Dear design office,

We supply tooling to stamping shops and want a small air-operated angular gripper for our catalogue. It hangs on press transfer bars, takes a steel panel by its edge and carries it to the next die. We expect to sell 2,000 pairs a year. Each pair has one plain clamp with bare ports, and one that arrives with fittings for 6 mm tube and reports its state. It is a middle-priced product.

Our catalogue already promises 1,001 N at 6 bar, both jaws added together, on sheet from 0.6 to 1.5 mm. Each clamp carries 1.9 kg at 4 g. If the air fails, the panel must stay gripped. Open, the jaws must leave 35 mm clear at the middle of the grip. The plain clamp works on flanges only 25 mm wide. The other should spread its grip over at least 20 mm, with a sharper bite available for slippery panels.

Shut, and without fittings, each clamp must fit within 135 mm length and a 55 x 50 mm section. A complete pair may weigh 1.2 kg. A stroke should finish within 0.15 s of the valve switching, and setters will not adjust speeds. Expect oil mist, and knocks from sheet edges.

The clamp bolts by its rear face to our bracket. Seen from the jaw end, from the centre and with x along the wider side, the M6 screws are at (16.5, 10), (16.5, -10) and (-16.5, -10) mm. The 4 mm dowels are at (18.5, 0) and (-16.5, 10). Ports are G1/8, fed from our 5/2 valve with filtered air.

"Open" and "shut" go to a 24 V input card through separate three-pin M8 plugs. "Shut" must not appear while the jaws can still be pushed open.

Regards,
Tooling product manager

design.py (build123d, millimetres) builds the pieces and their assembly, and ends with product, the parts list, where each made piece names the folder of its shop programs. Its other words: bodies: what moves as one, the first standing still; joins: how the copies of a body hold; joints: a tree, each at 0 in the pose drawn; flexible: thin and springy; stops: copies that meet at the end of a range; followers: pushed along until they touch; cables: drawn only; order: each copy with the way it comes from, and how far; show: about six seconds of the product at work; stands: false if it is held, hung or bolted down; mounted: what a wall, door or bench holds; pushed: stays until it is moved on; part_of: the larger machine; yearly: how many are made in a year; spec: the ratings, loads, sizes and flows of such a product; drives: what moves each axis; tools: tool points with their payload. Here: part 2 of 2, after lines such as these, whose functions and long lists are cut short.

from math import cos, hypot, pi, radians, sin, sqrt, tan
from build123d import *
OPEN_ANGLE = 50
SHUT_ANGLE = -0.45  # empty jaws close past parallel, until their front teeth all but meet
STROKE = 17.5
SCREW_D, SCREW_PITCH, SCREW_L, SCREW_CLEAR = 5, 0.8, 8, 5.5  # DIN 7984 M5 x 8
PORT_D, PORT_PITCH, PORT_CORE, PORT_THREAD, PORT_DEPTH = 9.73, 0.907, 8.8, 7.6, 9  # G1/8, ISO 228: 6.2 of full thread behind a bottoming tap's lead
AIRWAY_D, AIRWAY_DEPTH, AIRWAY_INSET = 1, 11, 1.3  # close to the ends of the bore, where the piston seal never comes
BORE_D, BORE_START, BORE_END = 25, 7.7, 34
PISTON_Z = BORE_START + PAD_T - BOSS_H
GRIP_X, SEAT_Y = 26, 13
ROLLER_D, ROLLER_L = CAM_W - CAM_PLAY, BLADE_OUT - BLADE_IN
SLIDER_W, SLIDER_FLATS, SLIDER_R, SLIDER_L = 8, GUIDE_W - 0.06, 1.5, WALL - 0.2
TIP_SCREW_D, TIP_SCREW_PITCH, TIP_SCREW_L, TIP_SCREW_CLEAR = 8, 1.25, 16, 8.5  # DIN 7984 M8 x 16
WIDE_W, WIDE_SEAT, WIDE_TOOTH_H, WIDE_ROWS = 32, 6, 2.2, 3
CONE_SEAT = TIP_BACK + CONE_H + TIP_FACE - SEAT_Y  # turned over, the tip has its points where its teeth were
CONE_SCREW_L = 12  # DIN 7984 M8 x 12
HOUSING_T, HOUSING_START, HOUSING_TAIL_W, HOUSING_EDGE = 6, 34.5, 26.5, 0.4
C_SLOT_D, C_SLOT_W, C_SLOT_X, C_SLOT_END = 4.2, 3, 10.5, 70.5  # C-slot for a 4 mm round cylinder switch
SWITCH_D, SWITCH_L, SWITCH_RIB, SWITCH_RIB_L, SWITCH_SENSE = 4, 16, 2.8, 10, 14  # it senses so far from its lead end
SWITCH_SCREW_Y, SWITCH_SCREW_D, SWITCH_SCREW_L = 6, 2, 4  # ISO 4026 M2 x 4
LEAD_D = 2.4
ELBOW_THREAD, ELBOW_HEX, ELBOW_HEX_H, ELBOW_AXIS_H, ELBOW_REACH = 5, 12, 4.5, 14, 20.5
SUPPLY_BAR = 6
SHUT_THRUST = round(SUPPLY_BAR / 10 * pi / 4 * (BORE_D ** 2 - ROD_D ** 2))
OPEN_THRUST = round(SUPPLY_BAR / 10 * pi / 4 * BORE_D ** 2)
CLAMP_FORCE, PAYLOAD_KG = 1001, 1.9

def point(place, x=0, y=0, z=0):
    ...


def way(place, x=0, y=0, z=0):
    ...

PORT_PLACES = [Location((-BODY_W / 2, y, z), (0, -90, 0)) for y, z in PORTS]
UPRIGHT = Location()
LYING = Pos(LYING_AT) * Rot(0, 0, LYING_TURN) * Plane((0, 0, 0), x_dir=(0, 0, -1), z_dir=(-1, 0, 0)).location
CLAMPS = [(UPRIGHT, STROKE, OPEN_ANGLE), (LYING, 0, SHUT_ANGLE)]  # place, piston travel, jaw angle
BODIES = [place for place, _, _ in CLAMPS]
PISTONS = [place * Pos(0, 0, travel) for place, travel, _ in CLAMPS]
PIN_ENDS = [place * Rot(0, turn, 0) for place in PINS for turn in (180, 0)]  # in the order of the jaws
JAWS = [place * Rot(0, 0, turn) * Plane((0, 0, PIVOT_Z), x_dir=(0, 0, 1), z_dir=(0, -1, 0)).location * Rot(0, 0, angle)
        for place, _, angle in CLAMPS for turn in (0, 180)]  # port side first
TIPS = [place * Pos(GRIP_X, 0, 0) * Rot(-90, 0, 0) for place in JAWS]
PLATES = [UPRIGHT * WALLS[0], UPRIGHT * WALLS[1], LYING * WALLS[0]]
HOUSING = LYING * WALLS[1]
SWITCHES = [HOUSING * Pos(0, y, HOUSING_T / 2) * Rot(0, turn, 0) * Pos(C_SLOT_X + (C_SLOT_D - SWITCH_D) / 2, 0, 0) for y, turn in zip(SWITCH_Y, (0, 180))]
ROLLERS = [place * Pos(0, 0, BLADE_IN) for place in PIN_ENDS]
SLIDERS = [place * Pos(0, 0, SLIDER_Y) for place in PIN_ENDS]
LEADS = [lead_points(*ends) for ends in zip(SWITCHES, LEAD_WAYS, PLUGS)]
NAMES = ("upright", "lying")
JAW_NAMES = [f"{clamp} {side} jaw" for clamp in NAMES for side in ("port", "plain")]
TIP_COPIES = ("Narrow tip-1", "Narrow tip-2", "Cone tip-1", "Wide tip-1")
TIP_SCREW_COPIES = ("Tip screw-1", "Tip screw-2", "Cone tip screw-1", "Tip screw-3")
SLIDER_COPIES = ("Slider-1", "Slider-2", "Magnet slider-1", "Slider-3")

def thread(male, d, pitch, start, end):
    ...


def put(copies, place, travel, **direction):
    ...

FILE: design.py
def clamp_order(n):
    """Seals and piston from the rear, jaws with their tips from the sides, then pins, rollers and sliders through the walls."""
    place, sides = BODIES[n - 1], (2 * n - 2, 2 * n - 1)
    steps = [
        {"put": [f"Body-{n}"], "from": [0, 0, 1], "travel": 20},
        put([f"Rod seal-{n}"], place, 50, z=-1),
        {"group": f"piston {n}", "steps": [
            {"put": [f"Piston-{n}"]},
            put([f"Piston seal-{n}"], place, 15, z=-1),
            put([f"Shock pad-{2 * n - 1}"], place, 10, z=-1),
            put([f"Shock pad-{2 * n}"], place, 10, z=1),
            put([f"Rod-{n}"], place, 10, z=1)]},
        put([f"@piston {n}"], place, 70, z=-1),
        put([f"Jaw driver-{n}"], place, 60, z=1),
        put([f"Piston screw-{n}"], place, 75, z=-1),
        put([f"Plug seal-{n}"], place, 15, z=-1),
        put([f"Bore plug-{n}"], place, 15, z=-1),
        put([f"Retaining ring-{n}"], place, 10, z=-1)]
    for k, side in zip(sides, (-1, 1)):
        steps += [{"group": JAW_NAMES[k], "steps": [
            {"put": [f"Jaw-{k + 1}"]}, put([TIP_COPIES[k]], TIPS[k], 15, z=-1), put([TIP_SCREW_COPIES[k]], TIPS[k], 30, z=-1)]},
            put([f"@{JAW_NAMES[k]}"], place, 65, x=side)]
    steps += [put([f"Pivot pin-{n}"], place, 40, y=-1), put([f"Drive pin-{n}"], place, 40, y=-1)]
    for k in sides:
        steps += [put([f"Roller-{k + 1}"], PIN_ENDS[k], 20, z=1), put([SLIDER_COPIES[k]], PIN_ENDS[k], 15, z=1)]
    return steps


def plate_order(k):
    return [put([f"Impact plate-{k + 1}"], PLATES[k], 15, z=1), put([f"Plate screw-{4 * k + i}" for i in (1, 2, 3, 4)], PLATES[k], 15, z=1)]


STEEL, TOOL_STEEL, ALUMINIUM, BRONZE = "alloy steel 42CrMo4", "tool steel O1", "aluminium 6061-T6", "phosphor bronze"
PLUG_NAME = "moulded M8 plug on the switch's lead, 3 pins, straight, 60 V 3 A"

product = {
    "name": "Miniature cam-locking pneumatic sheet clamps, one plain and one with switches",
    "yearly": 2000,
    "part_of": "press transfer tooling",
    "stands": False,
    "mounted": ["Body-1", "Body-2"],  # at work each is bolted by its rear face to a tooling bracket, which is left out
    "pieces": {
        "Body": {"folder": "body", "material": ALUMINIUM, "finish": "#454547 anodised aluminium",
                 "threads": [thread(False, PORT_D, PORT_PITCH, point(port), point(port, z=-PORT_THREAD)) for port in PORT_PLACES]},
        "Jaw": {"folder": "jaw", "material": STEEL, "finish": "blackened steel"},
        "Narrow tip": {"folder": "narrow_tip", "material": TOOL_STEEL, "finish": "zinc steel"},
        "Wide tip": {"folder": "wide_tip", "material": TOOL_STEEL, "finish": "blackened steel"},
        "Cone tip": {"folder": "cone_tip", "material": TOOL_STEEL, "finish": "blackened steel"},
        "Impact plate": {"folder": "impact_plate", "material": "steel DC01", "finish": "blackened steel"},
        "Pivot pin": {"folder": "pivot_pin", "material": "bearing steel 100Cr6", "finish": "steel"},
        "Drive pin": {"folder": "drive_pin", "material": "bearing steel 100Cr6", "finish": "steel"},
        "Roller": {"folder": "roller", "material": "bearing steel 100Cr6", "finish": "steel"},
        "Slider": {"folder": "slider", "material": BRONZE, "finish": "bronze"},
        "Magnet slider": {"folder": "magnet_slider", "material": BRONZE, "finish": "bronze"},
        "Jaw driver": {"folder": "jaw_driver", "material": STEEL, "finish": "blackened steel"},
        "Rod": {"folder": "rod", "material": STEEL, "finish": "chrome"},
        "Piston": {"folder": "piston", "material": ALUMINIUM, "finish": "aluminium"},
        "Bore plug": {"folder": "bore_plug", "material": ALUMINIUM, "finish": "aluminium"},
        "Shock pad": {"folder": "shock_pad", "material": "rubber NBR", "finish": "black rubber"},
        "Switch housing": {"folder": "switch_housing", "material": ALUMINIUM, "finish": "aluminium"},
        "Piston seal": {"bought": "ORING 20x2.5", "material": "rubber NBR"},
        "Plug seal": {"bought": "ORING 26x1.5", "material": "rubber NBR"},
        "Rod seal": {"bought": "pneumatic rod seal 8 x 14 x 2.6, soft NBR u-cup, 16 bar", "material": "rubber NBR", "finish": "black rubber", "grams": 0.3},
        "Retaining ring": {"bought": "two-turn spiral retaining ring for a 26 mm bore, groove 27.2 x 1.3", "material": "spring steel",
                           "finish": "blackened spring steel", "grams": 1.6, "flexible": True},
        "Piston screw": {"bought": "ISO10642 M5x40"},
        "Plate screw": {"bought": "low head socket cap screw DIN 7984 M5x8, 10.9, blue coated, with locking patch", "material": "steel", "finish": "#2450b4 paint", "grams": 2.6,
                        "threads": [thread(True, SCREW_D, SCREW_PITCH, (0, 0, 0), (0, 0, -SCREW_L))]},
        "Tip screw": {"bought": "low head socket cap screw DIN 7984 M8x16, 10.9, blue coated, with locking patch", "material": "steel", "finish": "#3c8fdc paint", "grams": 10,
                      "threads": [thread(True, TIP_SCREW_D, TIP_SCREW_PITCH, (0, 0, 0), (0, 0, -TIP_SCREW_L))]},
        "Cone tip screw": {"bought": "low head socket cap screw DIN 7984 M8x12, 10.9, blue coated, with locking patch", "material": "steel", "finish": "#3c8fdc paint", "grams": 8.5,
                           "threads": [thread(True, TIP_SCREW_D, TIP_SCREW_PITCH, (0, 0, 0), (0, 0, -CONE_SCREW_L))]},
        "Magnet": {"bought": "neodymium block magnet 8 x 5 x 2, N42, magnetised along its 5 mm side", "material": "steel", "finish": "nickel", "grams": 0.6},  # NdFeB
        "Switch": {"bought": "short magnetic cylinder sensor for a 4 mm C-slot, on at 2.8 mT, off at 2.4 mT, PNP, 10 to 30 V DC, 150 mA, 3-wire lead", "material": "PA6", "finish": "black plastic", "grams": 1.5,
                   "threads": [thread(False, SWITCH_SCREW_D, 0.4, (HOUSING_TAIL_W / 2 - C_SLOT_X, SWITCH_SCREW_Y, 0), (-SWITCH_D / 2, SWITCH_SCREW_Y, 0))]},
        "Switch screw": {"bought": "ISO4026 M2x4"},
        "Plug grip": {"bought": PLUG_NAME, "material": "PVC", "finish": "black plastic", "grams": 3},
        "Plug shell": {"bought": PLUG_NAME, "material": "brass", "finish": "nickel", "grams": 2},
        "Lead tag": {"bought": "wrap-round flag label for a 2.4 mm lead", "material": "PVC", "finish": "#d8dde2 plastic", "grams": 0.1},
        "Lead marker": {"bought": "wrap-round marker for a 2.4 mm lead", "material": "PVC", "finish": "white plastic", "grams": 0.1},
        "Elbow": {"bought": "all-metal push-in elbow G1/8, 6 mm tube, swivelling, with sealing ring, 16 bar", "material": "brass", "finish": "nickel", "grams": 19,
                  "threads": [thread(True, PORT_D, PORT_PITCH, (0, 0, 0), (0, 0, -ELBOW_THREAD))]},
    },
    "bodies": {
        "frame": ["Body-1", "Body-2"],
        **{f"{name} piston": [f"Piston-{n}", f"Piston seal-{n}", f"Shock pad-{2 * n - 1}", f"Shock pad-{2 * n}", f"Rod-{n}", f"Piston screw-{n}",
                              f"Jaw driver-{n}", f"Drive pin-{n}"]
           for n, name in enumerate(NAMES, 1)},
        **{name: [f"Jaw-{k + 1}", TIP_COPIES[k], TIP_SCREW_COPIES[k]] for k, name in enumerate(JAW_NAMES)},
        **{f"{name} roller": [f"Roller-{k + 1}"] for k, name in enumerate(JAW_NAMES)},
        **{f"{name} slider": [copy, "Magnet-1"] if copy == "Magnet slider-1" else [copy] for name, copy in zip(JAW_NAMES, SLIDER_COPIES)},
    },
    "joins": [
        *[[f"Shock pad-{k + 1}", f"Piston-{k // 2 + 1}", "glue"] for k in range(4)],
        *[[f"{a}-{n}", f"{b}-{n}", "glue"] for n in (1, 2) for a, b in (("Piston screw", "Piston"), ("Rod", "Piston"), ("Piston screw", "Jaw driver"))],
        *[[f"Retaining ring-{n}", f"Body-{n}", "snap"] for n in (1, 2)],  # it is wound into its groove
        ["Magnet-1", "Magnet slider-1", "glue"],
    ],
    "joints": [
        *[{"name": f"{name} stroke", "type": "slide", "on": "frame", "moves": f"{name} piston", "at": point(piston_place, z=PISTON_Z), "axis": way(place, z=1),
           "range": [-travel, STROKE - travel]} for name, (place, travel, _), piston_place in zip(NAMES, CLAMPS, PISTONS)],
        *[{"name": f"{name} swing", "type": "hinge", "on": "frame", "moves": name, "at": point(JAWS[k]), "axis": way(JAWS[k], z=1),
           "range": [SHUT_ANGLE - CLAMPS[k // 2][2], OPEN_ANGLE - CLAMPS[k // 2][2]]} for k, name in enumerate(JAW_NAMES)],
        *[{"name": f"{name} roll", "type": "hinge", "on": f"{NAMES[k // 2]} piston", "moves": f"{name} roller", "at": point(ROLLERS[k], z=ROLLER_L / 2),
           "axis": way(ROLLERS[k], z=1)} for k, name in enumerate(JAW_NAMES)],
        # each slider is free on the pin, and lines itself up in its slot
        *[{"name": f"{name} slider play", "type": "hinge", "on": f"{NAMES[k // 2]} piston", "moves": f"{name} slider", "at": point(SLIDERS[k], z=SLIDER_L / 2),
           "axis": way(SLIDERS[k], z=1), "range": [-0.5, 0.5]} for k, name in enumerate(JAW_NAMES)],
    ],
    "followers": [{"joint": f"{name} swing", "between": [f"Jaw-{k + 1}", f"Roller-{k + 1}"], "pushed": True} for k, name in enumerate(JAW_NAMES)],
    "stops": [{"joint": f"{name} stroke", "at": end - CLAMPS[n - 1][1], "between": pair} for n, name in enumerate(NAMES, 1)
              for end, pair in ((0, [f"Shock pad-{2 * n - 1}", f"Bore plug-{n}"]), (STROKE, [f"Shock pad-{2 * n}", f"Body-{n}"]))],
    # the cylinder's theoretical thrust at 6 bar, of which the seals take about 20 N; the locking ramp stands in for a brake
    "drives": [{"joint": f"{name} stroke", "by": [f"Body-{n}", f"Piston-{n}"], "rated": SHUT_THRUST, "peak": OPEN_THRUST, "speed": 200, "brake": False}
               for n, name in enumerate(NAMES, 1)],
    "tools": [{"on": TIP_COPIES[k], "at": point(TIPS[k]), "payload_kg": PAYLOAD_KG} for k in (0, 2)],
    # Air: 6 bar from the tooling's 5/2 valve; the front port shuts the jaws, the rear port opens them. The ramp holds them shut without air.
    # 24 V DC, 0.3 A at most, from the controller's input card: one lead to each switch, pin 1 supply, pin 3 return, pin 4 signal.
    # The upper switch reports shut, the lower one open. Valve and stop circuit belong to the press or robot.
    "cables": [{"d": LEAD_D, "finish": "black rubber", "through": [["frame", [round(v, 3) for v in at], [round(v, 4) for v in along]] for at, along in lead]}
               for lead in LEADS],
    "order": [
        *clamp_order(1), *plate_order(0), *plate_order(1),
        *clamp_order(2), *plate_order(2),
        put(["Magnet-1"], HOUSING, 10, z=1),
        put(["Switch housing-1"], HOUSING, 15, z=1),
        put(["Plate screw-13", "Plate screw-14"], HOUSING, 15, z=1),
        put(["Switch-1", "Switch-2"], HOUSING, 75, y=-1),
        *[put([f"Switch screw-{k + 1}"], place, 15, x=1) for k, place in enumerate(SWITCHES)],
        *[put([f"Elbow-{k + 1}"], LYING, 30, x=-1) for k in (0, 1)],
        *[{"put": [f"Plug grip-{n}", f"Plug shell-{n}"], "from": [0, 0, 1], "travel": 20} for n in (1, 2)],
        {"put": ["Lead tag-1", "Lead tag-2", "Lead marker-1"], "from": [0, -1, 0], "travel": 20},
    ],
    "show": [
        {"move": {"upright stroke": -STROKE, "lying stroke": STROKE}, "seconds": 3, "steady": True},
        {"move": {"upright stroke": 0, "lying stroke": 0}, "seconds": 3, "steady": True},
    ],
    "spec": {
        "grams": 1010,
        "volts": 24,
        "mates": [["Body-1", "G1/8"], ["Body-1", "M6"]],
        # the rated grip holds on the ramp only; over the rest of the stroke the jaws just swing
        "work": [{"drive": f"{NAMES[k // 2]} stroke", "by": "fluid", "out": f"{JAW_NAMES[k]} swing", "travel": OPEN_ANGLE,
                  "newtons": CLAMP_FORCE / 2 * GRIP_X, "rated": SHUT_THRUST} for k in (0, 2)],
        "loads": [*[{"in": f"Body-{n}", "bar": SUPPLY_BAR} for n in (1, 2)],
                  *[{"on": TIP_COPIES[k], "newtons": CLAMP_FORCE / 2, "way": way(TIPS[k], z=1), "at": point(TIPS[k], z=seat)} for k, seat in ((2, CONE_SEAT), (3, WIDE_SEAT))]],
        "flows": [{"of": "air", "bar": SUPPLY_BAR, "in": point(place * port, z=-PORT_THREAD), "out": point(place, x=1 - BORE_D / 2, z=z), "bore": AIRWAY_D}
                  for place, port, z in ((UPRIGHT, PORT_PLACES[0], BORE_START + 3), (LYING, PORT_PLACES[1], BORE_END - 3))],
    },
}
